Kiosks and snack bars need a countertop hot dog roller grill: a mains appliance that keeps sausages turning on heated rollers under a lighted, transparent guard. The operator loads and serves with tongs from one side. Customers stand at the other, see the food, and must not reach or breathe on it. One part of the grill browns while another keeps warm. Fat drips all day, and the grill is wiped down every evening. Staff lean on it, and a repairer services it on site. We expect to sell 3,000 a year.

| Need | Target or limit |
|---|---|
| Load | at least 20 sausages, 130 mm long, 20 to 32 mm thick, 100 g each |
| Size without cord | at most 660 wide, 460 deep, 480 mm high |
| Mass | at most 17 kg |
| Supply | earthed 220 V, 50 Hz outlet; at most 2,000 W |
| Turning | all sausages the same way, rollers at 3 to 8 rpm |
| Heat | two zones, each set from 60 °C or less to 220 °C or more; rollers within 15 K of the setting under full load |
| Failed control | heating cuts out below 350 °C and stays off until reset by hand |
| Hand room above every roller | at least 120 mm |
| Fat | at least 1.5 litres, taken out from the operator's side without tools |
| Hand loads, no lasting bend | 150 N down on a housing or roller; 100 N rearward on top of the guard, grill held |
| Repair | any heating or sensing part changed with rollers and guard in place |
| Safety | IEC 60335-1, class I |

**Design reasoning**

## Fitting 20 sausages on the counter

Sausages lie in the valleys between rollers. Three in a row need 390 mm. Eight valleys then hold 24, which takes nine rollers. The food weighs 24 × 0.1 × 9.81 = 24 N.

I use 25 mm rollers at 39 mm pitch. The 14 mm gap holds a 20 mm sausage, and 32 mm sausages in neighbouring valleys stay 7 mm apart. The walls stand 456 mm apart and the bushings take 10 mm at each end, so 436 mm is free for food.

A 67 mm housing on each side keeps the drive and the live ends away from the fat. Controls and motor sit below a deck, and the drip tray lies on it.

| Choice | Taken | Alternative | Why it loses |
|---|---|---|---|
| Row length | three sausages | four | 520 + 20 + 134 = 674 mm, over the 660 limit |
| Drive | one chain over all rollers | gears | meshing neighbours turn opposite ways; eight idler gears are needed |
| Heat | fixed element inside each roller | radiant element below | fat falls on it |
| Bearings | PTFE bushings | ball bearings, 25 x 37 mm | 2 mm of wall left between holes |
| Sensing | bulbs inside a roller | bulb on the wall | reads the housing, not the roller |

## Heating a tube that turns

Each heater stands still inside its roller, so no slip rings are needed. It is 8 mm thick in a 23.4 mm bore, 7.7 mm clear of the tube. The tightest turning part, a PTFE ring in the tube's right end, clears it by 5 mm. Its flange is screwed to a 2 mm support on the right; on the left it slides in a 1 mm rest as it grows.

Nine heaters of 185 W, a 10 W motor and a 15 W lamp draw 1,690 W. That is 7.7 A at 220 V, behind a 10 A fuse.

The front thermostat feeds four heaters, the rear one five. In rollers 3 and 7 an aluminium shoe lies on the turning bore and holds two bulbs: the thermostat's, and that of a limiter which opens at 300 °C and is reset by hand. The heat switch feeds the motor directly, so the food keeps turning when a thermostat opens.

## Nine rollers, one chain

All sprockets have 17 teeth, so every roller turns at the motor's 5 rpm. Their tips are 37.4 mm across, 1.6 mm clear of the next sprocket. Eighteen teeth would need about 39.4 mm and collide.

The chain runs straight over the seven middle sprockets and engages little of each. A guide 0.7 mm above it stops it climbing the teeth, which are 3.1 mm deep. The idler slides 22 mm rearward in its slot to take up wear.

Rollers and food weigh about 22 + 24 = 46 N. With friction of 0.2 at a radius of 12.5 mm, that is 46 × 0.2 × 12.5 = 115 N·mm. I allow 300 N·mm for fat and chain drag; the motor gives 1,200.

A roller heated by 230 K grows 490 × 17e-6 × 230 = 1.9 mm. It is located beside its sprocket and grows to the left, into 4.75 mm of room.

## Leaning hands

150 N at mid-roller gives 150 × 456 / 4 = 17,100 N·mm. On the tube's 357 mm³ that is 48 MPa.

A foot under a leaning hand carries 150 N and a quarter of the weight, about 190 N, 15 mm out from its bracket's upright. The 2 mm bracket, 30 mm wide, sees 190 × 15 / 20 = 140 MPa. The wall's 1 mm flange alone, over that width, would see more than four times as much. The bracket's DX51D has no guaranteed yield strength, and the 12 mm hole in its upright isn't in that sum: a grade that has one, such as S250GD, must be named and the hole worked out. The foot itself carries 190 / 9.81 = 19 kg, so the feet are 30 mm wide and rated at 25 kg; 25 mm feet rated at 14 kg would fall 5 kg short.

A 100 N push at one corner of the guard bends a 15 x 30 x 1 mm post with 100 × 215 = 21,500 N·mm, or about 34 MPa. Two screws 16 mm apart pass that moment to the housing's 1 mm top, the weakest section, which must still be worked out and, if it yields, backed with a thicker plate.

## Glass that drains into the tray

Glass closes the guard at the top, rear and both sides, so customers see the food but can't reach or breathe on it. The top pane falls 15° to the rear, so condensate runs to the rear pane and not onto food. A silicone lip wipes it off that pane onto a shelf, which drips into the tray. The shelf also narrows the gap behind the last roller to 11.5 mm, too small for a sausage.

The guard stands on the walls' upper flanges. The covers therefore come off sideways with the guard in place.

## Making 3,000 a year

| Pieces | Material | Process | What it asks of the shape |
|---|---|---|---|
| Walls (1 mm), covers (0.6 mm) | steel DC01 | turret punch, press brake, powder coat | corner reliefs; earth points masked |
| Deck, control panel, shade, drip shelf | stainless 430, 0.8 mm | laser, press brake; panel and shade polished, then the dials' figures laser-marked | inside radius of one thickness |
| Bottom; chain guide | galvanised steel | turret punch or laser, press brake | simple flanges |
| Foot brackets | galvanised steel, 2 mm | progressive die | one shape for all four |
| Drip tray | stainless 304, 0.5 mm | laser blank, drawn, trimmed | shallow, round corners |
| Rollers | stainless 304 tube | saw, polish | stock section |
| Sprockets, 33,000 | stainless 304, 2 mm | compound die, tumble | one shape for rollers, drive and idler |
| Bushings, thrust rings | PTFE | turn from tube; mill bushing notch | lead-ins |
| Hubs; idler sleeve | stainless 304; brass C360 | turn | weldable hub |
| Heater support, heater rest, bulb keeper | stainless 304 | laser; support tapped | flat, so no bend moves a heater |
| Bulb pockets | aluminium 6063-T6 | extrude, saw, mill, hard anodise | constant section |
| Guard tubes, foot plates, pane clips | stainless 304 | saw or laser; frame TIG welded; polish | 45° mitres |
| Knobs | phenolic | compression mould | draft, cored from below |
| Channels, pane beds, shelf lip | silicone | extrude, cut | constant section |

Glass, motor, chain, heaters, thermostats, limiters, switches, lamps, feet and fasteners are bought.

## Building from the deck outwards

1. Fit cord and earth stud to the deck, bushings and electrical parts to the walls, and controls to the panel. Rivet these together.
2. Weld collar and sprocket to each roller, and slide it through both walls from the right.
3. Fit drive hub, idler, chain and guide; set the tension.
4. Fit thrust rings, heater support and rest, heaters, bulb pockets, bulbs and keeper; wire up.
5. Fit foot brackets, feet and bottom.
6. Screw on the welded guard frame, then lamp, covers and glass.
7. Push on the knobs and slide in the tray.

## Against the brief

| Target | Verdict |
|---|---|
| 20 sausages | met: 24, using 390 of 436 mm |
| Size | met: 597 x 415 x 429 mm over screw heads and knobs |
| Mass | estimated 15 kg; to be weighed |
| Supply | met: 220 V, 1,690 W |
| Turning | met: 5 rpm, all one way |
| Setting range | two dials, marked from 20 to 220 °C, which only just reaches the target: to be tested with loaded rollers |
| Within 15 K under load | estimated 10 K above to 15 K below the dial's marks, which leaves no margin, not even for the thermostats' tolerance and switching differential: the bulbs need a screen from the heater, which the model lacks; to be tested |
| Failed control | limiter opens at 300 °C, but overshoot may take rollers to 300 + 70 = 370 °C, over the limit: open until the overshoot is cut; to be tested |
| Hand room | met: 145 mm over the rear roller, the lowest place |
| Fat | met: 437 x 356 x 14.5 mm, about 2.2 litres; lifts out forward |
| Hand loads | feet rated at 25 kg each carry up to 190 N, or 19 kg; to be tested, above all the housings' 1 mm tops |
| Repair | met, with the covers off: heaters draw out to the right, bulbs to the left, thermostats and limiters downward, once the grill is undone from the counter and its bottom is off |
| IEC 60335-1 | to be tested |

These weak spots remain:

- The bulbs sit near the heater and read high when food cools the roller: loaded rollers are estimated to lie 20 to 45 K below the thermostat's setting, up to 30 K outside the limit. Each mark on the dial therefore reads 30 K less than the thermostat's setting there, from 20 to 220 °C. The figures that say so stand beside the long marks, 3 mm high; the model shows the marks alone. Loaded rollers then lie between 30 - 20 = 10 K above and 45 - 30 = 15 K below the marks, which leaves no margin and needs a test. Empty rollers will run 30 K further above the marks.
- Empty rollers may overshoot by up to 70 K on first heating. At the 220 °C mark, where the thermostat is set to 250 °C, that means 250 + 70 = 320 °C, where a limiter may open. No other limiter setting cures both this and a failed control: the overshoot must come below 50 K, by weaker heaters or quicker bulb pockets, and heating up at that mark then needs a test. PTFE is good for about 260 °C in continuous use, so bushing temperature needs measuring; above that, bushings and thrust rings need another material.
- Standing free, the grill tips at a push of about 15 × 9.81 × 178 / 425 = 62 N on top of the guard. Staff lean on it, so it is fastened to the counter at all four feet. The box holds a drilling template and four full-thread M5 x 70 screws with 25 mm washers, for counters up to 40 mm thick; none of these is in the model yet. One at a time, they replace the feet's own screws from below, through 11 mm holes, and are drawn up until the feet just give. Nothing but these screws holds the foot brackets and their nuts, so the plug is out and the covers are off meanwhile, and a hand keeps each bracket down. Before the grill is lifted off the counter, the feet's own screws go back in the same way. At a push of 100 N each front screw holds (100 × 425 - 15 × 9.81 × 178) / 356 / 2 = 23 N. All this means drilling the counter, and undoing the grill before its bottom comes off.
- Resetting a limiter means taking off the left cover, behind which lie the heaters' live ends, so the plug must be out first. Changing a heater needs over half a metre of free counter on the right.

Three points are open:

- Dial marks: they hold up the control panel, and the release with it, until the bulbs are screened and rollers are then measured under full load.
- Overshoot: it holds up heaters and bulb pockets.
- Housing tops and foot brackets: they wait for the sums named above.

design.py (build123d, millimetres) builds the pieces and their assembly, and ends with product, the parts list, where each made piece names the folder of its shop programs. Part 1 of 2:

FILE: design.py
"""Countertop hot dog grill: nine heated rollers on one chain, under a lighted glass guard."""
from math import asin, atan2, cos, degrees, pi, radians, sin, tan

from build123d import *

WIDTH, DEPTH, HEIGHT = 590, 390, 425
FOOT_H, TOP, DECK_Z = 20, 208, 105  # heights of the underside, the housings and the deck
SIDE = 228  # from the middle to a wall's inner face; u is measured outward from that face
HOUSING = WIDTH / 2 - SIDE
LEFT, RIGHT = -1, 1
SIDES = (LEFT, RIGHT)

# Sheet work
WALL_T, COVER_T, SHEET_T, THIN_T = 1, 0.6, 0.8, 0.5
RELIEF, TOP_RELIEF, LIP = 3, 2.5, 18  # corner notches and screw flange
PILOT, CLEAR = 3.2, 4.5  # pilot hole for ST4.2, and clearance hole for it and for M4
RIVET_HOLE, CLINCH_HOLE = 4.1, {4: 5.4, 5: 6.4}  # holes for 4 mm blind rivets, and for M4 and M5 clinch nuts
SPRING_NUT_T = 0.5
WALL_Y, REAR_TAB = DEPTH / 2 - 2 * COVER_T, 16
RETURN_U, RETURN_H, RETURN_L = HOUSING - COVER_T, 15, 280  # a wall's two return lips carry the cover; the lower one's length
DECK_FRONT, DECK_REAR, PANEL_BACK = -170, WALL_Y - WALL_T, -156  # the deck laps over the panel's top flange
DECK_RIVETS = [(y, DECK_Z - 10) for y in (-135, -25, 165)]
BOTTOM_SCREWS = [(x, y) for x in (-180, 0, 180) for y in (-184, 184)]
COVER_SCREWS = [(y, z) for y in (-120, 120) for z in (FOOT_H + 8.5, TOP - 8.5)]
FOOT_U = 18
FEET = [(FOOT_U, y) for y in (-178, 178)]
BRACKET_T, BRACKET_W, BRACKET_H = 2, 30, 57
LOUVRE_L, LOUVRE_W, LOUVRE_H = 60, 10, 4
LOUVRES = [(y, z) for y in (-110, 0, 110) for z in (60, 80, 100, 120)]
VENT_L, VENT_W = 40, 4
VENTS = [(x, y) for x in (-150, -90, -30, 30, 90, 150) for y in range(-60, 61, 20)]
TRAY_W, TRAY_H, TRAY_RIM = 451, 15, 6.5
TRAY_FRONT, TRAY_REAR = -182, DECK_REAR - 0.1

# Rollers and heaters
ROLLERS, PITCH, ROLLER_Z = 9, 39, 170
ROLLER_D, ROLLER_WALL = 25, 0.8
ROLLER_YS = [(k - (ROLLERS - 1) / 2) * PITCH for k in range(ROLLERS)]
FRONT_ZONE = 4  # rollers on the first thermostat
BUSH_D, BUSH_L, BUSH_EASE, BUSH_BORE = 33, 10, 1.5, ROLLER_D + 0.4
SEAT_D, SEAT_W, SEAT_PLAY, BARB, BARB_L = 30, WALL_T + 0.3, 0.3, 0.5, 3  # snap seat in the wall
NOTCH_W, NOTCH_R = 3, 15.2  # takes the wall's locking tab
SPACER_L, SUPPORT_T = 20, 2  # the strips that carry the heaters stand off the walls on studs
SUPPORT_U = WALL_T + SPACER_L
END_STUDS = [(end * (ROLLER_YS[-1] + 27), ROLLER_Z) for end in (-1, 1)]  # clear of the chain
MID_STUDS = [(end * 1.5 * PITCH, ROLLER_Z - 18) for end in (-1, 1)]
SUPPORT_STUDS = END_STUDS + MID_STUDS
END_PLAY = 0.25  # each way: a roller is located at its sprocket, and grows to the left
COLLAR_U = SEAT_W + BARB_L + END_PLAY
THRUST_D, THRUST_BORE, THRUST_T = 26, 18, 3  # PTFE ring in a roller's right end
SPIGOT_D, SPIGOT_L, SPIGOT_EASE = ROLLER_D - 2 * ROLLER_WALL - 0.4, 3, 0.5
ROLLER_L, ROLLER_U = 490, SUPPORT_U - END_PLAY - THRUST_T
HEATER_D, HEATER_L, HEATER_TIP = 8, 516, 273
FLANGE_T, FLANGE_SPAN = 1.5, 17  # a heater's flange, and from its axis to its screw
HEATER_SCREWS = [(y, ROLLER_Z - FLANGE_SPAN) for y in ROLLER_YS]

# Sensing: in one roller of each zone, a pocket with the thermostat's and the limiter's bulb lies on the bore
POCKETS = [(ROLLER_YS[k], ROLLER_Z) for k in (2, -3)]
POCKET_R, POCKET_TOP, POCKET_ARC = ROLLER_D / 2 - ROLLER_WALL - 0.05, 8, 58  # sole, top and angle about the roller's axis
POCKET_L, POCKET_U = 188, SUPPORT_U + 5.5
BULB_D, BULB_L, CAPILLARY_D, CAPILLARY_BEND = 3, 180, 1.5, 5
BULB_SEATS = [Vector(0, 2.5 - POCKET_R).rotate(Axis.Z, angle) for angle in (-13, 13)]
KEEPER_U, KEEPER_TOP, KEEPER_DROP = SUPPORT_U + WALL_T, ROLLER_Z - 9.7, 3
SLOT_AT, SLOT_W, SLOT_DEEP = POCKET_U - KEEPER_U - WALL_T / 2, 2, 2.5  # across the pocket's sole, for the keeper

# Drive, in the right housing
LINK, CHAIN_ROLLER, CHAIN_H = 6.35, 3.3, 6  # 04C chain (ISO 606)
TEETH, SPROCKET_T, TIP_R, CHAIN_U = 17, 2, 18.7, 13
SPROCKET_BORE = ROLLER_D + 0.1
PITCH_R = LINK / 2 / sin(pi / TEETH)
MOTOR_AT, MOTOR_SPAN, SHAFT_D, SHAFT_FLAT = (60, 55), 60, 7, 2
IDLER_AT = (6, 80)  # where a new chain of 130 links is taut
IDLER_EASE, IDLER_TAKE_UP = 10, 22  # its travel each way; to the rear it takes up 15 mm of chain, over two links
HUB_D, HUB_U, HUB_L, SET_SCREW_U = 27, 3, 12, 7.5
HUB_STEP, HUB_BORE = CHAIN_U - SPROCKET_T / 2 - HUB_U, SHAFT_D + 0.02
SLEEVE_D, SLEEVE_BORE, SLEEVE_FLANGE = SHAFT_D - 0.06, 4.2, 13  # the idler runs on it
SLEEVE_FLANGE_T, SLEEVE_L = HUB_U - WALL_T - 0.2, HUB_U + HUB_L + 0.3 - WALL_T
GUIDE_Z = ROLLER_Z + PITCH_R + CHAIN_H / 2 + 0.7
GUIDE_SCREWS = [(y, GUIDE_Z + 7) for y in (-140, 140)]

# Controls, as x and height along the leaning panel
LEAN, PANEL_LOW, PANEL_TOP = 15, FOOT_H + THIN_T, DECK_Z - SHEET_T
PANEL = Plane((0, -DEPTH / 2, PANEL_LOW), x_dir=(1, 0, 0), z_dir=(0, -cos(radians(LEAN)), sin(radians(LEAN))))
PANEL_H = (PANEL_TOP - PANEL_LOW) / cos(radians(LEAN))
PANEL_RIVETS = [tuple(PANEL.from_local_coords((0, s, -10)))[1:] for s in (24, 68)]
DIALS = [(-10, 42), (95, 42)]
PILOTS = [(x - 44.5, s - 3) for x, s in DIALS]
SWITCHES = [(-117.5, 41), (-92, 41)]  # light, heat
SWITCH_CUT, SWITCH_TAB, SWITCH_DEEP = (28, 11), 9, 28
PILOT_D, PILOT_DEEP = 10, 30
STAT_SPAN, SPINDLE_D, SPINDLE_FLAT, SPINDLE_L = 28, 6, 1.6, 23  # capillary thermostat's standard face
KNOB_D, KNOB_H, KNOB_GAP, GRIP_R = 56, 25, 1, 17
KNOB_SEAT, D_CLIP_L, D_CLIP_T = SPINDLE_L - SHEET_T - KNOB_GAP, 10, 0.3
DIAL_OFF, DIAL_SET, DIAL_TURN = 100, 170, 270  # degrees clockwise from the top
# Angle and length of each mark: off, then 20 to 220 C by 20 K, each 30 K less than the thermostat's setting there; the figures are not drawn
TICKS = [(DIAL_OFF, 6)] + [(DIAL_OFF + 30 + 24 * k, 3 if k % 2 else 6) for k in range(11)]
TICK_R = KNOB_D / 2 + 1

# Mains entry and the wires' ways through the walls
CORD_AT, CORD_D, EARTH_AT = (-150, 55), 7.2, (-110, 55)  # in the rear panel
FUSE_AT, LIMITERS = (100, 55), [(-10, 50), (50, 50)]  # in the left wall: cap and reset buttons stay dry and guarded behind the cover
PLUG_END = Vector(-40, 400, 19.75)  # where the cord meets the plug on the counter
STRIP_AT, LAMP_STRIP_AT, STRIP_PITCH = (130, 55), (-145, 62), 8  # terminal strips on the left wall, for the cord and the lamp's lead
GROMMET_D, WIRE_WAY, BULB_WAY, RETURN_WAY = 16, (-110, 60), (-60, 60), (140, 50)

# Guard
TUBE_W, TUBE_D, TUBE_T, TUBE_R = 15, 30, 1, 1.5
FRAME_X, FRAME_Y = 246, -165
POST_X, POST_IN, POST_BACK, RAIL_LOW = FRAME_X - TUBE_W / 2, FRAME_X - TUBE_W, FRAME_Y + TUBE_D / 2, HEIGHT - TUBE_W
PLATE_T, PLATE_TAB = 1.5, 13
POST_Z = TOP + PLATE_T
POST_L = HEIGHT - POST_Z
FRAME_SCREWS = [(FRAME_X + 7 - SIDE, FRAME_Y + y) for y in (-8, 8)]
LEAD_AT, LEAD_D = (POST_X - SIDE, FRAME_Y), 12.5  # the lamp's lead comes up the left post
CLIP_X = 232
GLASS_T, SLOPE, CHANNEL_T = 3, 15, 1.5
PANE_X = POST_IN + CHANNEL_T + GLASS_T / 2  # a side pane's middle
PANE_OUT, TOP_PANE_L = PANE_X + GLASS_T / 2, 362  # the top pane's length
CHANNEL_W, CHANNEL_D, CHANNEL_L = GLASS_T + 2 * CHANNEL_T, 10, 197
CHANNEL = [(0, 0), (CHANNEL_W, 0), (CHANNEL_W, CHANNEL_D), (CHANNEL_W - CHANNEL_T, CHANNEL_D), (CHANNEL_W - CHANNEL_T, CHANNEL_T),
           (CHANNEL_T, CHANNEL_T), (CHANNEL_T, CHANNEL_D), (0, CHANNEL_D)]
BED_T, BED_L, SPACER_T, PAD_T = 2, 340, 2, 1  # soft seats of the panes
PANE_Z = TOP + BED_T
SHELF_Y = WALL_Y + SHEET_T  # the drip shelf's back lies between the walls' tabs and the rear pane's bushes
SHELF_EDGE, SHELF_Z, SHELF_FALL = ROLLER_YS[-1] + ROLLER_D / 2 + 11.5, ROLLER_Z + 1, tan(radians(15))
SHELF_L = 2 * (SIDE - REAR_TAB - 1)
SEAL_T, SEAL_W, SEAL_TIP = 1.5, 11, SPACER_T + 0.5  # its lip is bent back by the glass
SEAL = [(-SEAL_W, -SEAL_W * SHELF_FALL), (0, 0), (SEAL_TIP, 3), (SEAL_TIP, 5.5), (SEAL_TIP - 0.3, 5.5), (-1, 1.3), (-SEAL_W, SEAL_T - SEAL_W * SHELF_FALL)]
REAR_PANE_Y = SHELF_Y + SPACER_T
PANE_SCREWS = [(SIDE - 9, z) for z in (133, 158)]
SHADE_W, SHADE_H, SHADE_Z = 63, 50, RAIL_LOW - 0.5
LAMP_Z, LAMP_SPAN, LAMP_BOSS = RAIL_LOW - 26.5, 38, 8
LAMP_HOLE = LAMP_BOSS + 0.5

UP = (Align.CENTER, Align.CENTER, Align.MIN)
DOWN = (Align.CENTER, Align.CENTER, Align.MAX)
PLAN, END, FRONT = Plane.XY, Plane.YZ, Plane.XZ


def bent(plane, points, t, start, end):
    """Sheet of thickness t on the left of a line, with an inside radius of t, from start to end across the plane."""
    near = [Vector(p) for p in points]
    lefts = [(b - a).normalized().rotate(Axis.Z, 90) for a, b in zip(near, near[1:])]
    far = [p + (m + n) * t / (1 + m.dot(n)) for p, m, n in zip(near, lefts[:1] + lefts, lefts + lefts[-1:])]
    with BuildPart() as sheet:
        with BuildSketch(plane.offset(start)) as section:
            Polygon(*near, *far[::-1], align=None)
            for p, q, m, n in zip(near[1:], far[1:], lefts, lefts[1:]):
                for corner, radius in zip((q, p) if m.cross(n).Z > 0 else (p, q), (t, 2 * t)):
                    fillet(section.vertices().sort_by_distance(corner)[0], radius)
        extrude(amount=end - start, dir=plane.z_dir)
    return sheet.part


def turned(*profile):
    """A solid of revolution about z from its (radius, z) corners."""
    with BuildPart() as body:
        with BuildSketch(FRONT):
            Polygon(*profile, align=None)
        revolve(axis=Axis.Z)
    return body.part


def either_side(at, span):
    return [(at[0] - span / 2, at[1]), (at[0] + span / 2, at[1])]


def flatted_hole():
    """The hole with two flats that a snap-in cord bush or fuse holder takes."""
    with BuildSketch() as hole:
        Circle(6.35)
        Rectangle(13, 11.4, mode=Mode.INTERSECT)
    return hole.sketch


def roof(y):
    """Height of the top pane's underside."""
    return RAIL_LOW - (y - POST_BACK) * tan(radians(SLOPE))


# ---------------------------------------------------------------- body
def make_wall(side):
    """A channel whose upper flange is the housing's top and carries the guard."""
    edge = RETURN_U - TOP_RELIEF
    channel = [(RETURN_U, TOP - RETURN_H), (RETURN_U, TOP), (0, TOP), (0, FOOT_H), (edge, FOOT_H)]
    with BuildPart() as wall:
        add(bent(FRONT, channel, WALL_T, RELIEF - WALL_Y, WALL_Y))
        add(bent(FRONT, [(FOOT_U, FOOT_H), (RETURN_U, FOOT_H), (RETURN_U, FOOT_H + RETURN_H)], WALL_T, -RETURN_L / 2, RETURN_L / 2))
        add(bent(PLAN, [(-REAR_TAB, DECK_REAR), (0, DECK_REAR), (0, -WALL_Y)], WALL_T, FOOT_H + RELIEF, TOP - RELIEF))
        with Locations((TOP_RELIEF, 0, TOP)):  # the top reaches over the cover's ends
            Box(edge - TOP_RELIEF, DEPTH, WALL_T, align=(Align.MIN, Align.CENTER, Align.MAX))
        with BuildSketch(END):
            with Locations([(y, ROLLER_Z) for y in ROLLER_YS]):
                Circle(SEAT_D / 2)
                with Locations((NOTCH_R, 0)):
                    Circle(NOTCH_W / 2 - 0.25, mode=Mode.SUBTRACT)  # locking tab
            with Locations(DECK_RIVETS + PANEL_RIVETS):
                Circle(RIVET_HOLE / 2)
            with Locations(SUPPORT_STUDS):
                Circle(2)
            with Locations([RETURN_WAY] if side == RIGHT else [WIRE_WAY, BULB_WAY]):
                Circle(GROMMET_D / 2)
            if side == RIGHT:
                with Locations(GUIDE_SCREWS):
                    Circle(CLEAR / 2)
                with Locations(MOTOR_AT):
                    Circle(6.5)
                with Locations(either_side(MOTOR_AT, MOTOR_SPAN)):
                    Circle(CLINCH_HOLE[4] / 2)
                with Locations(Pos(*IDLER_AT) * Pos(X=(IDLER_TAKE_UP - IDLER_EASE) / 2)):
                    SlotCenterToCenter(IDLER_EASE + IDLER_TAKE_UP, CLEAR)  # sets the chain's tension
            else:
                with Locations(either_side(STRIP_AT, STRIP_PITCH) + either_side(LAMP_STRIP_AT, STRIP_PITCH)):
                    Circle(0.85)
                with Locations(LIMITERS):
                    Circle(5)
                with Locations([at for middle in LIMITERS for at in either_side(middle, STAT_SPAN)]):
                    Circle(CLEAR / 2)
                with Locations(FUSE_AT):
                    add(flatted_hole())
        extrude(amount=WALL_T, mode=Mode.SUBTRACT)
        with Locations([END.offset(RETURN_U) * Pos(*at) for at in COVER_SCREWS]):
            Hole(PILOT / 2, WALL_T)
        with Locations([(*at, FOOT_H + WALL_T) for at in FEET]):
            Hole(2.75, WALL_T)
        with Locations([(*at, TOP) for at in FRAME_SCREWS] + [on_rear((x - SIDE, z), WALL_Y) for x, z in PANE_SCREWS]):
            Hole(CLINCH_HOLE[4] / 2, WALL_T)
        if side == LEFT:
            with Locations((*LEAD_AT, TOP)):
                Hole(LEAD_D / 2, WALL_T)  # the post's grommet lines it
            mirror(about=END, mode=Mode.REPLACE)
    return wall.part


def make_foot_bracket():
    """Backs a wall's lower corner against the foot's leverage, and carries the foot's nut."""
    with BuildPart() as bracket:
        add(bent(FRONT, [(0, BRACKET_H), (0, 0), (BRACKET_W, 0)], BRACKET_T, -BRACKET_W / 2, BRACKET_W / 2))
        with Locations((FOOT_U - WALL_T, 0, BRACKET_T)):
            Hole(CLINCH_HOLE[5] / 2)
        with Locations(END.offset(BRACKET_T) * Pos(0, PANEL_RIVETS[0][1] - FOOT_H - WALL_T)):
            Hole(6)  # clears a rivet's head
    return bracket.part


def make_louvre():
    """The hood of a louvre, solid: cut along -y, it falls to its other three sides."""
    with BuildPart() as hood:
        with BuildSketch(END):
            Polygon((-LOUVRE_W / 2, 0), (LOUVRE_W / 2, 0), (-LOUVRE_W / 2, LOUVRE_H), align=None)
        extrude(amount=LOUVRE_L / 2, both=True)
        with BuildSketch(FRONT):
            Trapezoid(LOUVRE_L, LOUVRE_H, 45, align=(Align.CENTER, Align.MIN))
        extrude(amount=LOUVRE_W / 2, both=True, mode=Mode.INTERSECT)
    return hood.part


def make_cover(louvres=LOUVRES):
    """A housing's front, side and rear: it comes off sideways, and the guard stays on."""
    y = DEPTH / 2
    with BuildPart() as cover:
        add(bent(PLAN, [(0, -y), (HOUSING, -y), (HOUSING, y), (0, y)], COVER_T, FOOT_H - 0.5, TOP - WALL_T - 0.4))
        with Locations([END.offset(HOUSING) * Pos(*at) for at in COVER_SCREWS]):
            Hole(CLEAR / 2, COVER_T)
        hood = make_louvre()
        for at in louvres:  # pressed inward, open at the top
            place = Plane((HOUSING - COVER_T, *at), x_dir=(0, 1, 0), z_dir=(-1, 0, 0)).location
            add(place * hood)
            add(place * Pos(Z=-COVER_T) * hood, mode=Mode.SUBTRACT)
    return cover.part


def make_deck():
    x = SIDE - RELIEF
    section = [(DECK_REAR - LIP, PANEL_LOW), (DECK_REAR, PANEL_LOW), (DECK_REAR, DECK_Z), (DECK_FRONT, DECK_Z)]
    with BuildPart() as deck:
        add(bent(END, section, SHEET_T, -x, x))
        add(bent(FRONT, [(SIDE, DECK_Z - LIP), (SIDE, DECK_Z), (-SIDE, DECK_Z), (-SIDE, DECK_Z - LIP)], SHEET_T, RELIEF - DECK_REAR, -PANEL_BACK - RELIEF))
        with BuildSketch(END):
            with Locations(DECK_RIVETS):
                Circle(RIVET_HOLE / 2)
        extrude(amount=SIDE, both=True, mode=Mode.SUBTRACT)
        with Locations([(x, y, PANEL_LOW + SHEET_T) for x, y in BOTTOM_SCREWS if y > 0]):
            Hole(CLEAR / 2, SHEET_T)
        with BuildSketch(FRONT.offset(-DECK_REAR)):
            with Locations(CORD_AT):
                add(flatted_hole())
        extrude(amount=SHEET_T, mode=Mode.SUBTRACT)
    return deck.part


def make_control_panel(ticks=TICKS):
    front, x = -DEPTH / 2, SIDE - 2.5
    section = [(PANEL_BACK, PANEL_TOP), (front + PANEL_H * sin(radians(LEAN)), PANEL_TOP), (front, PANEL_LOW), (front + LIP + 2, PANEL_LOW)]
    across = Plane(PANEL.origin, x_dir=PANEL.x_dir, z_dir=PANEL.y_dir)
    with BuildPart() as panel:
        add(bent(END, section, SHEET_T, -x, x))
        add(bent(across, [(-SIDE, LIP), (-SIDE, 0), (SIDE, 0), (SIDE, LIP)], SHEET_T, 5, PANEL_H - 2.5))
        with BuildSketch(END):
            with Locations(PANEL_RIVETS):
                Circle(RIVET_HOLE / 2)
        extrude(amount=SIDE, both=True, mode=Mode.SUBTRACT)
        with Locations([(x, y, PANEL_LOW + SHEET_T) for x, y in BOTTOM_SCREWS if y < 0]):
            Hole(CLEAR / 2, SHEET_T)
        with BuildSketch(PANEL):
            with Locations(SWITCHES):
                Rectangle(*SWITCH_CUT, rotation=90)
            with Locations(PILOTS + DIALS):
                Circle(PILOT_D / 2 + 0.1)
            with Locations([at for dial in DIALS for at in either_side(dial, STAT_SPAN)]):
                Circle(CLEAR / 2)
        extrude(amount=-SHEET_T, mode=Mode.SUBTRACT)
        for angle, length in ticks:
            with BuildSketch(PANEL):
                with Locations([Pos(*dial) * Rot(Z=-angle) * Pos(Y=TICK_R + length / 2) for dial in DIALS]):
                    Rectangle(0.3, length)
            extrude(amount=-0.3, mode=Mode.SUBTRACT)
    return panel.part


def make_bottom():
    x, y = SIDE - 0.5, DEPTH / 2 - LIP - 10
    with BuildPart() as bottom:
        add(bent(FRONT, [(-x, FOOT_H + 8), (-x, FOOT_H), (x, FOOT_H), (x, FOOT_H + 8)], THIN_T, -y, y))
        with BuildSketch(PLAN.offset(FOOT_H)):
            Rectangle(2 * (x - RELIEF), 2 * (DECK_REAR - 2))
        extrude(amount=THIN_T)
        with BuildSketch(PLAN.offset(FOOT_H)):
            with Locations(BOTTOM_SCREWS):
                Circle(CLEAR / 2)
            with Locations(VENTS):
                SlotOverall(VENT_L, VENT_W)
        extrude(amount=THIN_T, mode=Mode.SUBTRACT)
    return bottom.part

def tray_form(skin):
    """All that lies under the tray's underside (skin 0) or under its upper face (skin THIN_T)."""
    front, rear = TRAY_FRONT + 11, TRAY_REAR - TRAY_RIM
    rim = TRAY_H - THIN_T + skin
    with BuildPart() as form:
        with BuildSketch(END):
            with Locations((TRAY_FRONT + THIN_T - skin, rim)):
                Rectangle(DEPTH + 30, 40, align=(Align.MIN, Align.MAX))
        extrude(amount=TRAY_W / 2 + 30, both=True)
        fillet(form.edges().filter_by(Axis.X).group_by(Axis.Z)[-1].sort_by(Axis.Y)[0], 2 + skin)
        with BuildSketch(PLAN.offset(skin)):
            with Locations((0, (front + rear) / 2)):
                RectangleRounded(TRAY_W - 2 * (TRAY_RIM + skin), rear - front - 2 * skin, 10 - skin)
        extrude(amount=TRAY_H, mode=Mode.SUBTRACT)
        fillet(form.edges().filter_by_position(Axis.Z, skin - 0.01, skin + 0.01), 3 - skin)
        fillet(form.faces().sort_by(Axis.Z)[-1].inner_wires()[0].edges(), 2 + skin)
    return form.part


def make_tray():  # its trimmed edges are brushed round
    with BuildPart() as tray:
        add(tray_form(THIN_T))
        add(tray_form(0), mode=Mode.SUBTRACT)
        with BuildSketch(FRONT.offset(-TRAY_REAR)):
            Rectangle(TRAY_W, TRAY_H, align=(Align.CENTER, Align.MIN))
        extrude(amount=TRAY_REAR - TRAY_FRONT, mode=Mode.INTERSECT)
        with BuildSketch(FRONT.offset(-TRAY_FRONT)):  # trims the finger lip and eases its corners
            x = TRAY_W / 2
            Polygon((-x, 0), (x, 0), (x, 9), (x - 3, 6), (3 - x, 6), (-x, 9), align=None)
        extrude(amount=-1, mode=Mode.SUBTRACT)
    return tray.part

def make_drip_shelf():
    """Leads what runs down the rear pane into the tray, and keeps food from falling behind the last roller."""
    back, edge = SHELF_Z - 16, SHELF_Z - (SHELF_Y - SHELF_EDGE) * SHELF_FALL
    low, high = PANE_SCREWS[0][1] - 8, SHELF_Z - 4
    with BuildPart() as shelf:
        add(bent(END, [(SHELF_Y, back), (SHELF_Y, SHELF_Z), (SHELF_EDGE, edge), (SHELF_EDGE, edge - 6)], SHEET_T, -SHELF_L / 2, SHELF_L / 2))
        with BuildSketch(FRONT.offset(-SHELF_Y)):  # an ear for the pane's screws at each end
            with Locations([(side * (SIDE - 10.5), low) for side in SIDES]):
                RectangleRounded(20, high - low, 2, align=(Align.CENTER, Align.MIN))
            with Locations([(side * x, z) for side in SIDES for x, z in PANE_SCREWS]):
                Circle(2.5, mode=Mode.SUBTRACT)
        extrude(amount=SHEET_T)
    return shelf.part


def make_shelf_seal():
    with BuildPart() as seal:
        with BuildSketch():
            Polygon(*SEAL, align=None)
        extrude(amount=SHELF_L)
    return seal.part


# ---------------------------------------------------------------- rollers and drive
def make_tube(d, wall, length):
    with BuildPart() as tube:
        Cylinder(d / 2, length, align=UP)
        Hole(d / 2 - wall)
    return tube.part


def make_roller():
    return make_tube(ROLLER_D, ROLLER_WALL, ROLLER_L)


def make_thrust_ring():
    bore, spigot = THRUST_BORE / 2, SPIGOT_D / 2
    return turned((bore, -SPIGOT_L), (spigot - SPIGOT_EASE, -SPIGOT_L), (spigot, SPIGOT_EASE - SPIGOT_L), (spigot, 0),
                  (THRUST_D / 2, 0), (THRUST_D / 2, THRUST_T), (bore, THRUST_T))


def pocket_section():
    with BuildSketch() as section:
        Circle(POCKET_R)
        Circle(POCKET_TOP, mode=Mode.SUBTRACT)
        Polygon((0, 0), *[Vector(0, -ROLLER_D).rotate(Axis.Z, side * POCKET_ARC / 2) for side in SIDES], align=None, mode=Mode.INTERSECT)
        fillet(section.vertices().group_by(Axis.Y)[0], 0.4)  # the sole's edges ride on the bore
        with Locations(BULB_SEATS):
            Circle(BULB_D / 2 + 0.1, mode=Mode.SUBTRACT)
    return section.sketch


def make_bulb_pocket():
    """A light shoe that its weight keeps on the turning bore from end to end, so that it takes the roller's temperature."""
    with BuildPart() as pocket:
        extrude(pocket_section(), amount=POCKET_L)
        with Locations((0, -POCKET_R, SLOT_AT)):
            Box(ROLLER_D, 2 * SLOT_DEEP, SLOT_W, mode=Mode.SUBTRACT)
    return pocket.part


def make_bulb_keeper():
    """Its edge stands in the pockets' slots, behind the bulbs; with two nuts eased it drops, and the bulbs pull out."""
    with BuildPart() as keeper:
        with BuildSketch(END.offset(KEEPER_U)):
            with Locations((0, KEEPER_TOP)):
                RectangleRounded(2 * POCKETS[1][0] + 20, 15, 2, align=(Align.CENTER, Align.MAX))
            with Locations([(y, z + KEEPER_DROP / 2) for y, z in MID_STUDS]):
                SlotCenterToCenter(KEEPER_DROP, CLEAR, rotation=90, mode=Mode.SUBTRACT)
        extrude(amount=WALL_T)
    return keeper.part


def make_bushing():
    bore, head, seat, end = BUSH_BORE / 2, BUSH_D / 2, (SEAT_D - SEAT_PLAY) / 2, SEAT_W + BARB_L
    with BuildPart() as bushing:
        add(turned((bore, -BUSH_L), (head - BUSH_EASE, -BUSH_L), (head, BUSH_EASE - BUSH_L), (head, 0), (seat, 0), (seat, SEAT_W),
                   (SEAT_D / 2 + BARB, SEAT_W), (SEAT_D / 2 + BARB, SEAT_W + 0.5), (SEAT_D / 2 - BARB, end), (bore, end)))
        with BuildSketch():
            SlotCenterPoint((NOTCH_R + 2, 0), (NOTCH_R, 0), NOTCH_W)
        extrude(amount=end, mode=Mode.SUBTRACT)
    return bushing.part


def sprocket_corners():
    """x, y and radius of each corner: a roller's seat between flanks at 30 degrees, and the two tip corners beside it."""
    seat = CHAIN_ROLLER / 2 + 0.07
    root = PITCH_R - 2 * seat
    flank = 5.4
    tip = (root + flank * cos(radians(30)), flank / 2)
    gap = [(tip[0], -tip[1], 0.6), (root, 0, seat), (*tip, 0.6)]
    return [(*tuple(Vector(x, y).rotate(Axis.Z, 360 * k / TEETH))[:2], r) for k in range(TEETH) for x, y, r in gap]


def make_sprocket():
    corners = sprocket_corners()
    with BuildPart() as sprocket:
        with BuildSketch():
            with BuildLine():
                FilletPolyline([c[:2] for c in corners], radius=[c[2] for c in corners], close=True)
            make_face()
            Circle(SPROCKET_BORE / 2, mode=Mode.SUBTRACT)
        extrude(amount=SPROCKET_T)
    return sprocket.part


def make_hub():
    r, bore = HUB_D / 2, HUB_BORE / 2
    with BuildPart() as hub:
        add(turned((bore, 0), (r - 0.5, 0), (r, 0.5), (r, HUB_STEP), (ROLLER_D / 2, HUB_STEP), (ROLLER_D / 2, HUB_L - 0.3), (ROLLER_D / 2 - 0.3, HUB_L), (bore, HUB_L)))
        with Locations(Pos(0, 0, SET_SCREW_U - HUB_U) * Rot(X=-90)):
            Cylinder(2, r, align=UP, mode=Mode.SUBTRACT)  # M4 set screw; the idler's is its oil hole
    return hub.part


def make_idler_sleeve():
    with BuildPart() as sleeve:
        Cylinder(SLEEVE_FLANGE / 2, SLEEVE_FLANGE_T, align=UP)
        Cylinder(SLEEVE_D / 2, SLEEVE_L, align=UP)
        Hole(SLEEVE_BORE / 2)
    return sleeve.part


def make_chain_guide():
    half = ROLLER_YS[-1]
    with BuildPart() as guide:
        add(bent(FRONT, [(WALL_T, GUIDE_Z + 12.5), (WALL_T, GUIDE_Z), (CHAIN_U + 5, GUIDE_Z)], WALL_T, -half, half))
        with BuildSketch(END):
            with Locations(GUIDE_SCREWS):
                Circle(PILOT / 2)
        extrude(amount=2 * WALL_T, mode=Mode.SUBTRACT)
    return guide.part


def heater_strip():
    with BuildSketch() as strip:
        with Locations((0, ROLLER_Z - 5)):
            RectangleRounded(2 * END_STUDS[1][0] + 14, 38, 3)
        with Locations([(y, ROLLER_Z) for y in ROLLER_YS]):
            Circle(HEATER_D / 2 + 0.25, mode=Mode.SUBTRACT)
        with Locations(SUPPORT_STUDS):
            Circle(CLEAR / 2, mode=Mode.SUBTRACT)
    return strip.sketch


def make_heater_support():
    """On the right: each heater's flange is screwed to its outer face, and the thrust rings run on its inner one."""
    with BuildPart() as support:
        with BuildSketch(END.offset(SUPPORT_U)):
            add(heater_strip())
            with Locations(HEATER_SCREWS):
                Circle(2, mode=Mode.SUBTRACT)  # M4
        extrude(amount=SUPPORT_T)
    return support.part


def make_heater_rest():
    """On the left: the heaters slide in it as they grow, and the pockets float in its windows."""
    with BuildPart() as rest:
        with BuildSketch(END.offset(SUPPORT_U)):
            add(heater_strip())
            with Locations([(y, z - POCKET_R - 0.75) for y, z in POCKETS]):
                RectangleRounded(12.5, 6, 1, align=(Align.CENTER, Align.MIN), mode=Mode.SUBTRACT)
        extrude(amount=WALL_T)
    return rest.part


def chain_pins():
    """The chain's pins in (y, z): over the rollers, under the drive sprocket and back over the idler."""
    wheels = [(Vector(ROLLER_YS[0], ROLLER_Z), 1), (Vector(ROLLER_YS[-1], ROLLER_Z), 1), (Vector(MOTOR_AT), 1), (Vector(IDLER_AT), -1)]
    pairs = list(zip(wheels, wheels[1:] + wheels[:1]))
    headings = [degrees(atan2((b - a).Y, (b - a).X) - asin((s - t) * PITCH_R / (b - a).length)) for (a, s), (b, t) in pairs]
    pins, along = [], 0
    for ((a, s), (b, t)), heading, onward in zip(pairs, headings, headings[1:] + headings[:1]):
        out = Vector(0, PITCH_R).rotate(Axis.Z, heading)
        run = b + out * t - a - out * s
        while along < run.length / LINK:
            pins.append(a + out * s + run.normalized() * along * LINK)
            along += 1
        along -= run.length / LINK
        wrap = t * (heading - onward) % 360 * TEETH / 360
        while along < wrap - 0.05:
            pins.append(b + out.rotate(Axis.Z, -t * along * 360 / TEETH) * t)
            along += 1
        along -= wrap
    return pins


def mesh_angle(centre):
    """The turn that brings a sprocket's seat under the nearest pin."""
    pin = min((p - Vector(centre) for p in chain_pins()), key=lambda v: v.length)
    return degrees(atan2(pin.Y, pin.X))


# ---------------------------------------------------------------- knob and guard
def knob_shield(r, point):
    """The grip's outline: round at the back, pointed toward +y."""
    with BuildSketch() as shield:
        with BuildLine():
            back = CenterArc((0, -4), r, 180, 180)
            for end in (0, 1):
                TangentArc(back @ end, (0, point), tangent=(0, 1))
        make_face()
        fillet(shield.vertices().sort_by(Axis.Y)[-1], 4)
    return shield.sketch


def knob_dome(r, rim, crown):
    with BuildPart() as dome:
        with BuildSketch(FRONT):
            with BuildLine():
                Polyline((0, crown), (0, 0), (r, 0), (r - rim * tan(radians(2)), rim))
                TangentArc((0, crown), (r - rim * tan(radians(2)), rim), tangent=(1, 0))
            make_face()
        revolve(axis=Axis.Z)
    return dome.part


def d_section(r, flat):
    with BuildSketch() as section:
        Circle(r)
        with Locations((0, flat)):
            Rectangle(2 * r, r, align=(Align.CENTER, Align.MIN), mode=Mode.SUBTRACT)
    return section.sketch


def make_knob():
    with BuildPart() as grip:
        extrude(knob_shield(GRIP_R, 26), amount=KNOB_H + 1, taper=5)
        add(knob_dome(KNOB_D / 2, 16, KNOB_H), mode=Mode.INTERSECT)
        fillet(grip.faces().sort_by(Axis.Z)[-1].outer_wire().edges(), 1.5)
    with BuildPart() as knob:
        add(knob_dome(KNOB_D / 2, 5, 17))
        add(grip.part)
        with Locations((0, 0, KNOB_H + 14)):
            Sphere(15, rotation=(90, 0, 0), mode=Mode.SUBTRACT)  # thumb dimple
        with Locations((0, 19.5, KNOB_H - 3.5)):
            Sphere(1.5, mode=Mode.SUBTRACT)  # pointer's dot
        with BuildPart(mode=Mode.SUBTRACT):  # cored from below round the boss
            add(knob_dome(KNOB_D / 2 - 3, 3.5, 13.5))
            extrude(knob_shield(GRIP_R - 3, 22), amount=18, taper=5)
            with Locations((0, 0, KNOB_SEAT)):
                Cone(6.4, 6.8, D_CLIP_L, align=DOWN, mode=Mode.SUBTRACT)
        with BuildSketch(PLAN.offset(KNOB_SEAT)):  # seat of the spring clip for a 6 mm D spindle
            add(d_section(SPINDLE_D / 2 + D_CLIP_T, SPINDLE_FLAT + D_CLIP_T))
        extrude(amount=-KNOB_SEAT, taper=-0.55, mode=Mode.SUBTRACT)
    return knob.part


def frame_tube(length):
    """The frame's tube along z, with a mitre at its top whose long side is +x."""
    with BuildPart() as tube:
        with BuildSketch():
            RectangleRounded(TUBE_W, TUBE_D, TUBE_R)
            offset(amount=-TUBE_T, mode=Mode.SUBTRACT)
        extrude(amount=length)
        split(bisect_by=Plane((TUBE_W / 2, 0, length), z_dir=(1, 0, -1)))
    return tube.part


def make_right_post():
    return frame_tube(POST_L)


def make_left_post():
    with BuildPart() as post:
        add(make_right_post())
        with Locations(END.offset(TUBE_T - TUBE_W / 2) * Pos(0, LAMP_Z - POST_Z)):
            Hole(LAMP_HOLE / 2, TUBE_T)
    return post.part


def make_rail():
    with BuildPart() as rail:
        add(frame_tube(FRAME_X))
        with Locations(END.offset(TUBE_W / 2) * Pos(0, CLIP_X)):
            Hole(PILOT / 2, TUBE_T)
        mirror(about=PLAN)
    return rail.part


def make_foot_plate():
    with BuildPart() as plate:
        with BuildSketch() as outline:
            with Locations((-TUBE_W / 2 - 1, 0)):
                Rectangle(TUBE_W + 1 + PLATE_TAB, TUBE_D + 2, align=(Align.MIN, Align.CENTER))
            fillet(outline.vertices().group_by(Axis.X)[-1], 6)
            Circle(4, mode=Mode.SUBTRACT)
            with Locations([(u + SIDE - POST_X, y - FRAME_Y) for u, y in FRAME_SCREWS]):
                SlotOverall(CLEAR + 2, CLEAR, mode=Mode.SUBTRACT)  # takes up the welded frame's width
        extrude(amount=PLATE_T)
    return plate.part


def make_shade():
    front, low = -TUBE_D / 2, -SHADE_H
    knee, rear = 11, 90
    drop = (rear - knee) * tan(radians(SLOPE + 2))
    with BuildPart() as shade:
        add(bent(END, [(rear, -drop - 10), (rear, -drop), (knee, 0), (front, 0), (front, low)], SHEET_T, 2.5, SHADE_W))
        add(bent(PLAN, [(0, -front), (0, front), (SHADE_W, front)], SHEET_T, low, -2.5))
        with Locations(END.offset(SHEET_T) * Pos(0, LAMP_Z - SHADE_Z)):
            Hole(LAMP_HOLE / 2, SHEET_T)
            with GridLocations(0, LAMP_SPAN, 1, 2):
                Hole(2.5, SHEET_T)
    return shade.part


def make_pane_clip():
    back, glass = TUBE_D / 2, (GLASS_T + PAD_T) / cos(radians(SLOPE)) - TUBE_W
    with BuildPart() as clip:
        add(bent(END, [(-6, 0), (back, 0), (back, glass), (back + 14, glass - 14 * tan(radians(SLOPE)))], SHEET_T, -5, 5))
        fillet(clip.edges().filter_by(Axis.Z).group_by(Axis.Y)[0], 4.5)
        Hole(CLEAR / 2)
    return clip.part


def make_glazing_channel():
    with BuildPart() as channel:
        with BuildSketch():
            Polygon(*CHANNEL, align=None)
        extrude(amount=CHANNEL_L)
    return channel.part


def make_pane_bed():
    with BuildPart() as bed:
        Box(GLASS_T, BED_T, BED_L, align=UP)
    return bed.part


# ---------------------------------------------------------------- bought parts
def make_side_pane():
    front = POST_BACK + CHANNEL_T
    with BuildPart() as pane:
        with BuildSketch(END):
            Polygon((front, PANE_Z), (REAR_PANE_Y, PANE_Z), (REAR_PANE_Y, roof(REAR_PANE_Y)), (front, roof(front)), align=None)
        extrude(amount=GLASS_T / 2, both=True)
    return pane.part


def make_rear_pane():
    with BuildPart() as pane:
        with BuildSketch(FRONT):
            with Locations((0, DECK_Z)):
                Rectangle(2 * PANE_OUT, roof(REAR_PANE_Y + GLASS_T) - 1 - DECK_Z, align=(Align.CENTER, Align.MIN))
            with Locations([(side * x, z) for side in SIDES for x, z in PANE_SCREWS]):
                Circle(4, mode=Mode.SUBTRACT)
        extrude(amount=-GLASS_T)
    return pane.part


def make_top_pane():
    with BuildPart() as pane:
        Box(2 * PANE_OUT, TOP_PANE_L, GLASS_T, align=(Align.CENTER, Align.MIN, Align.MIN))
    return pane.part


def make_chain():
    pins = chain_pins()
    links = [Location((a + b) / 2, degrees(atan2((b - a).Y, (b - a).X))) for a, b in zip(pins, pins[1:] + pins[:1])]
    with BuildPart() as chain:
        for first, z, high in ((0, 1.95, CHAIN_H), (1, 2.85, CHAIN_H - 0.8)):  # inner and outer plates
            with BuildSketch(PLAN.offset(z), PLAN.offset(-z)):
                with Locations(links[first::2]):
                    SlotCenterToCenter(LINK, high)
            extrude(amount=0.4, both=True)
        with Locations(pins):
            Cylinder(CHAIN_ROLLER / 2, 7.9)
    return chain.part


def make_motor():
    with BuildPart() as motor:
        Cylinder(25, 45, align=DOWN)
        Cylinder(6, 1.5, align=UP)
        with BuildSketch():
            SlotOverall(MOTOR_SPAN + 9, 9)
            with GridLocations(MOTOR_SPAN, 0, 2, 1):
                Circle(2.1, mode=Mode.SUBTRACT)
        extrude(amount=-1)
        with Locations((0, 24, -12)):
            Box(14, 9, 10)  # lead outlet
        Cylinder(SHAFT_D / 2 + 0.05, 16, mode=Mode.SUBTRACT)
    return motor.part


def d_shaft(d, start, end, flat, flat_l):
    with BuildPart() as shaft:
        with Locations((0, 0, start)):
            Cylinder(d / 2, end - start, align=UP)
        with Locations((0, flat, end)):
            Box(d, d, flat_l, align=(Align.CENTER, Align.MIN, Align.MAX), mode=Mode.SUBTRACT)
    return shaft.part


def make_knob_clip():
    with BuildPart() as clip:
        with BuildSketch():
            add(d_section(SPINDLE_D / 2 + D_CLIP_T + 0.15, SPINDLE_FLAT + D_CLIP_T + 0.1))  # split, it springs out against its seat
            add(d_section(SPINDLE_D / 2, SPINDLE_FLAT - 0.25), mode=Mode.SUBTRACT)  # its bowed flat presses on the spindle's
            Rectangle(0.8, SPINDLE_D, align=(Align.CENTER, Align.MAX), mode=Mode.SUBTRACT)
        extrude(amount=-D_CLIP_L)
    return clip.part


def make_heater():
    with BuildPart() as heater:
        Cylinder(HEATER_D / 2, HEATER_L)
        Cylinder(3, HEATER_L + 10)  # ceramic beads
        Box(6.3, 0.8, 2 * HEATER_TIP)  # push-on tabs
        with BuildSketch(PLAN.offset(SIDE + SUPPORT_U + SUPPORT_T)):  # flange, crimped on by its neck
            with Locations((0, -FLANGE_SPAN / 2)):
                SlotCenterToCenter(FLANGE_SPAN, 14, rotation=90)
            with Locations((0, -FLANGE_SPAN)):
                Circle(CLEAR / 2, mode=Mode.SUBTRACT)
        extrude(amount=FLANGE_T)
        with Locations((0, 0, SIDE + SUPPORT_U + SUPPORT_T)):
            Cylinder(HEATER_D / 2 + 1, 5, align=UP)
    return heater.part


def make_thermostat():
    with BuildPart() as stat:
        Box(46, 24, 1.5, align=DOWN)
        with Locations((0, 0, -1.5)):
            Box(44, 36, 25.5, align=DOWN)
            Cylinder(12, 28.5, align=DOWN)
        with Locations((-10, 18, -21), (10, 18, -21)):
            Box(11, 5, 6)
            Box(6.3, 20, 0.8)  # push-on tabs
        Hole(SPINDLE_D / 2 + 0.05, 4.5)
        with GridLocations(STAT_SPAN, 0, 2, 1):
            Hole(2, 6.5)
    return stat.part


def make_limiter():
    with BuildPart() as limiter:
        add(make_thermostat())
        Cylinder(4, 14)  # reset button, drawn fixed
    return limiter.part


def make_sensing_bulb():
    """From its pocket's mouth along z; the capillary's bend stops it going further in."""
    r, bend, shoulder = CAPILLARY_D / 2, 2, SLOT_AT + SLOT_W / 2
    with BuildPart() as bulb:
        add(turned((0, bend), (r, bend), (r, shoulder - 0.4), (BULB_D / 2, shoulder), (BULB_D / 2, shoulder + BULB_L), (0, shoulder + BULB_L)))
        with BuildSketch(PLAN.offset(bend)):
            Circle(r)
        revolve(axis=Axis((0, -CAPILLARY_BEND, bend), (-1, 0, 0)), revolution_arc=90)
    return bulb.part


def make_fuse_holder():
    with BuildPart() as holder:
        add(turned((0, 6), (5, 6), (5, 2.5), (7.5, 2.5), (7.5, 0), (6.25, 0), (6.25, -WALL_T), (6.85, -WALL_T), (5.5, -8), (5.5, -26), (0, -26)))
        with Locations((0, 7.6, 0), (0, -7.6, 0)):
            Box(16, 4, 26, align=DOWN, mode=Mode.SUBTRACT)
        with Locations((0, 0, 6)):
            Box(7, 1.2, 3, mode=Mode.SUBTRACT)  # the cap's slot
        with Locations((-4, 0, -34), (4, 0, -34)):
            Box(0.5, 4.8, 8, align=UP)
    return holder.part

def make_switch_housing():
    l, w = SWITCH_CUT
    with BuildPart() as housing:
        with BuildSketch():
            RectangleRounded(l + 3, w + 3, 1)
        extrude(amount=2)
        chamfer(housing.faces().sort_by(Axis.Z)[-1].edges(), 0.6)
        Box(l - 0.2, w - 0.2, SWITCH_DEEP - 8, align=DOWN)
        with BuildSketch(FRONT):  # snap wedges
            Polygon((l / 2 - 1, -SHEET_T), (l / 2 + 0.5, -SHEET_T), (l / 2 - 1, -12), align=None)
            mirror(about=END)
        extrude(amount=2.5, both=True)
        Box(22.4, 8.4, 12, mode=Mode.SUBTRACT)
        with Locations(FRONT * Pos(0, 1)):
            Cylinder(0.65, 10, mode=Mode.SUBTRACT)
        with Locations([(k * SWITCH_TAB, 0, -SWITCH_DEEP) for k in (-1, 0, 1)]):
            Box(0.8, 6.3, 8, align=UP)
    return housing.part


def make_switch_rocker():
    with BuildPart() as rocker:
        with BuildSketch(FRONT):
            Circle(11)
            Polygon((0, 1.5), (-11, 3.5), (-11, -2), (11, -2), (11, 3.5), align=None, mode=Mode.INTERSECT)
        extrude(amount=4, both=True)
        Cylinder(0.6, 9.8, rotation=(90, 0, 0))
    return rocker.part


def make_pilot_lamp():
    r = PILOT_D / 2
    with BuildPart() as lamp:
        with BuildSketch() as lens:
            RegularPolygon(12.5, 3, rotation=90)
            fillet(lens.vertices(), 5)
        extrude(amount=4)
        fillet(lamp.faces().sort_by(Axis.Z)[-1].edges(), 2.5)
        add(turned((0, 0), (r, 0), (r, -SHEET_T), (r + 0.5, -SHEET_T), (r - 0.5, -8), (r - 0.5, 7 - PILOT_DEEP), (0, 7 - PILOT_DEEP)))
        with Locations((-2.5, 0, -PILOT_DEEP), (2.5, 0, -PILOT_DEEP)):
            Box(0.5, 2.8, 7, align=UP)
    return lamp.part


def make_lamp_holder():
    with BuildPart() as holder:
        Cylinder(13, 28, align=UP)
        Cylinder(LAMP_BOSS / 2, 4, align=DOWN)  # leads the wires into the post
        with BuildSketch():
            SlotOverall(LAMP_SPAN + 8, 10, rotation=90)
            with GridLocations(0, LAMP_SPAN, 1, 2):
                Circle(1.7, mode=Mode.SUBTRACT)
        extrude(amount=3)
        with GridLocations(0, LAMP_SPAN, 1, 2):
            Cylinder(2.5, 0.5, align=UP, mode=Mode.SUBTRACT)
        with Locations((0, 0, 28)):
            CounterBoreHole(7, 8, 3, 21)  # E14
    return holder.part

def make_lamp_bulb():
    with BuildPart() as bulb:
        add(turned((0, 0), (2.4, 0), (5.2, 5), (7, 5), (7, 25), (11, 31), (11, 49), (0, 49)))
        fillet(bulb.edges().group_by(Axis.Z)[-1], 10)
    return bulb.part


def make_terminal_strip():
    with BuildPart() as strip:
        Box(21, 5, 2.5, align=UP)
        with GridLocations(STRIP_PITCH, 0, 3, 1):
            Box(3.6, 16.5, 6.4, align=UP)
            with GridLocations(0, 9.6, 1, 2):
                Box(7, 4.8, 6.4, align=UP)
                Cylinder(2.4, 13, align=UP)
        with GridLocations(STRIP_PITCH, 0, 2, 1):
            Hole(1.35)
    return strip.part


def make_strain_relief():
    with BuildPart() as bush:
        add(turned((CORD_D / 2, 6.6), (7.85, 6.6), (7.85, 0), (6.25, 0), (6.25, -SHEET_T), (6.85, -SHEET_T), (5.45, -10), (CORD_D / 2, -10)))
        with Locations((0, 7.6, 0), (0, -7.6, 0)):
            Box(16, 4, 10, align=DOWN, mode=Mode.SUBTRACT)
    return bush.part


def make_plug():
    with BuildPart() as plug:
        add(turned((0, 0), (18.4, 0), (18.4, 17.5), (19.75, 17.5), (19.75, 21.5), (9, 38), (6.5, 38), (5, 62), (0, 62)))
        with GridLocations(19, 0, 2, 1):
            Cylinder(2.4, 19, align=DOWN)
    return plug.part


def make_weld_stud(d, length):  # ISO 13918 PT
    r = d / 2
    return turned((0, 0), (r + 0.75, 0), (r + 0.75, 1), (r, 1), (r, length - 0.4), (r - 0.4, length), (0, length))


def make_clinch_nut(d, body):
    shank = CLINCH_HOLE[d] / 2
    return turned((d / 2, -0.9), (shank, -0.9), (shank, 0), (body / 2, 0), (body / 2, 2), (d / 2, 2))


def make_spring_washer():  # DIN 127 B, M4
    with BuildPart() as washer:
        add(make_tube(7.6, 1.5, 0.9))
        with Locations(Pos(3.8, 0, 0.45) * Rot(X=30)):
            Box(3.8, 0.3, 3.6, mode=Mode.SUBTRACT)
    return washer.part


def make_pane_bush():
    return turned((2.15, 0), (6, 0), (6, SPACER_T), (3, SPACER_T), (3, SPACER_T + GLASS_T - 0.2), (2.15, SPACER_T + GLASS_T - 0.2))


def make_ring_terminal():
    with BuildPart() as terminal:
        with BuildSketch():
            Circle(4.5)
            Rectangle(4, 10, align=(Align.CENTER, Align.MAX))
            Circle(2.15, mode=Mode.SUBTRACT)
        extrude(amount=0.8)
        with Locations(FRONT.offset(9) * Pos(0, 2)):
            Cylinder(2, 7, align=UP)
    return terminal.part


def make_grommet(hole, bore, t):
    r, rim = hole / 2, hole / 2 + 1.5
    return turned((bore / 2, -2), (rim, -2), (rim, 0), (r, 0), (r, t), (rim, t), (r, t + 2), (bore / 2, t + 2))


def make_foot():
    with BuildPart() as foot:
        Cone(13, 15, FOOT_H, align=UP)
        fillet(foot.edges().group_by(Axis.Z)[0], 2.5)
        Hole(2.65)
        Cylinder(5.5, FOOT_H - 5.6, align=UP, mode=Mode.SUBTRACT)
    return foot.part


def make_screw(d, length, head_d, head_h, point):
    """Cross-recessed pan head; the shank points to -z."""
    with BuildPart() as screw:
        Cylinder(head_d / 2, head_h, align=UP)
        fillet(screw.edges().group_by(Axis.Z)[-1], head_h / 2)
        add(turned((0, 0), (0, -length), (d / 2 - point / 2, -length), (d / 2, point - length), (d / 2, 0)))
        with Locations([Pos(Z=head_h) * Rot(Z=a) for a in (0, 90)]):
            Box(d, d / 5, head_h / 2, align=DOWN, mode=Mode.SUBTRACT)
    return screw.part


def make_tapping_screw(d, length):
    return make_screw(d, length, 1.9 * d, 0.83 * d, 0.8 * d)


def make_pan_screw(d, length):  # ISO 7045
    return make_screw(d, length, *{4: (8, 3.1), 5: (9.5, 3.7)}[d], 0.5)


def make_nut(d, flats, height):
    with BuildPart() as nut:
        with BuildSketch():
            RegularPolygon(flats / 2, 6, major_radius=False)
            Circle(d / 2, mode=Mode.SUBTRACT)
        extrude(amount=height)
    return nut.part


def make_spring_nut():
    with BuildPart() as nut:
        with BuildSketch(END):
            with Locations((0, SHEET_T / 2)):
                SlotCenterToCenter(20, SHEET_T + 2 * SPRING_NUT_T)
                SlotCenterToCenter(20, SHEET_T, mode=Mode.SUBTRACT)
            with Locations((6, 0)):
                Rectangle(6, 6, align=(Align.MIN, Align.CENTER), mode=Mode.SUBTRACT)
        extrude(amount=6, both=True)
        with Locations((0, 0, SHEET_T + SPRING_NUT_T)):
            Cylinder(2.9, 2.5, align=UP)  # tapped barrel
        Hole(2)
        Cylinder(CLEAR / 2, SPRING_NUT_T, align=DOWN, mode=Mode.SUBTRACT)
    return nut.part


def make_blind_rivet(grip):
    return turned((0, 0.5), (1.2, 0.5), (1.2, 1.5), (2.7, 1.3), (4.2, 0.6), (4.2, 0), (2, 0), (2, -grip), (2.9, -grip), (2.9, -grip - 2), (1.8, -grip - 5), (0, -grip - 5))


# ---------------------------------------------------------------- places
def on_wall(side, u, at, way=1):
    """At (y, z) and u beyond a wall's inner face, with z pointing outward (or inward, way -1) and x to the rear."""
    return Plane((side * (SIDE + u), *at), x_dir=(0, 1, 0), z_dir=(side * way, 0, 0)).location


def on_housing(side, at, z):
    return Pos(side * (SIDE + at[0]), at[1], z)


def on_panel(at, out=0):
    return PANEL.location * Pos(*at, out)


def on_rear(at, y, way=1):
    return Plane((at[0], y, at[1]), x_dir=(1, 0, 0), z_dir=(0, way, 0)).location


def limiter_place(k):
    return on_wall(LEFT, 0, LIMITERS[k]) * Rot(Z=180)  # tabs upward


def bulb_places():
    """The two thermostats' bulbs, then the two limiters'; the capillaries turn aside, over the keeper."""
    return [on_wall(LEFT, POCKET_U, at, -1) * Pos(seat) * Rot(Z=side * 70) for side, seat in zip(SIDES, BULB_SEATS) for at in POCKETS]


def meshed(at, u):
    return on_wall(RIGHT, u, at) * Rot(Z=mesh_angle(at))


def cable(finish, *points, d=2.4):
    points = [Vector(p) for p in points]
    ways = [(b - a).normalized() for a, b in zip(points[:1] + points, points[1:] + points[-1:])]
    return {"d": d, "finish": finish, "through": [["frame", p, way] for p, way in zip(points, ways)]}
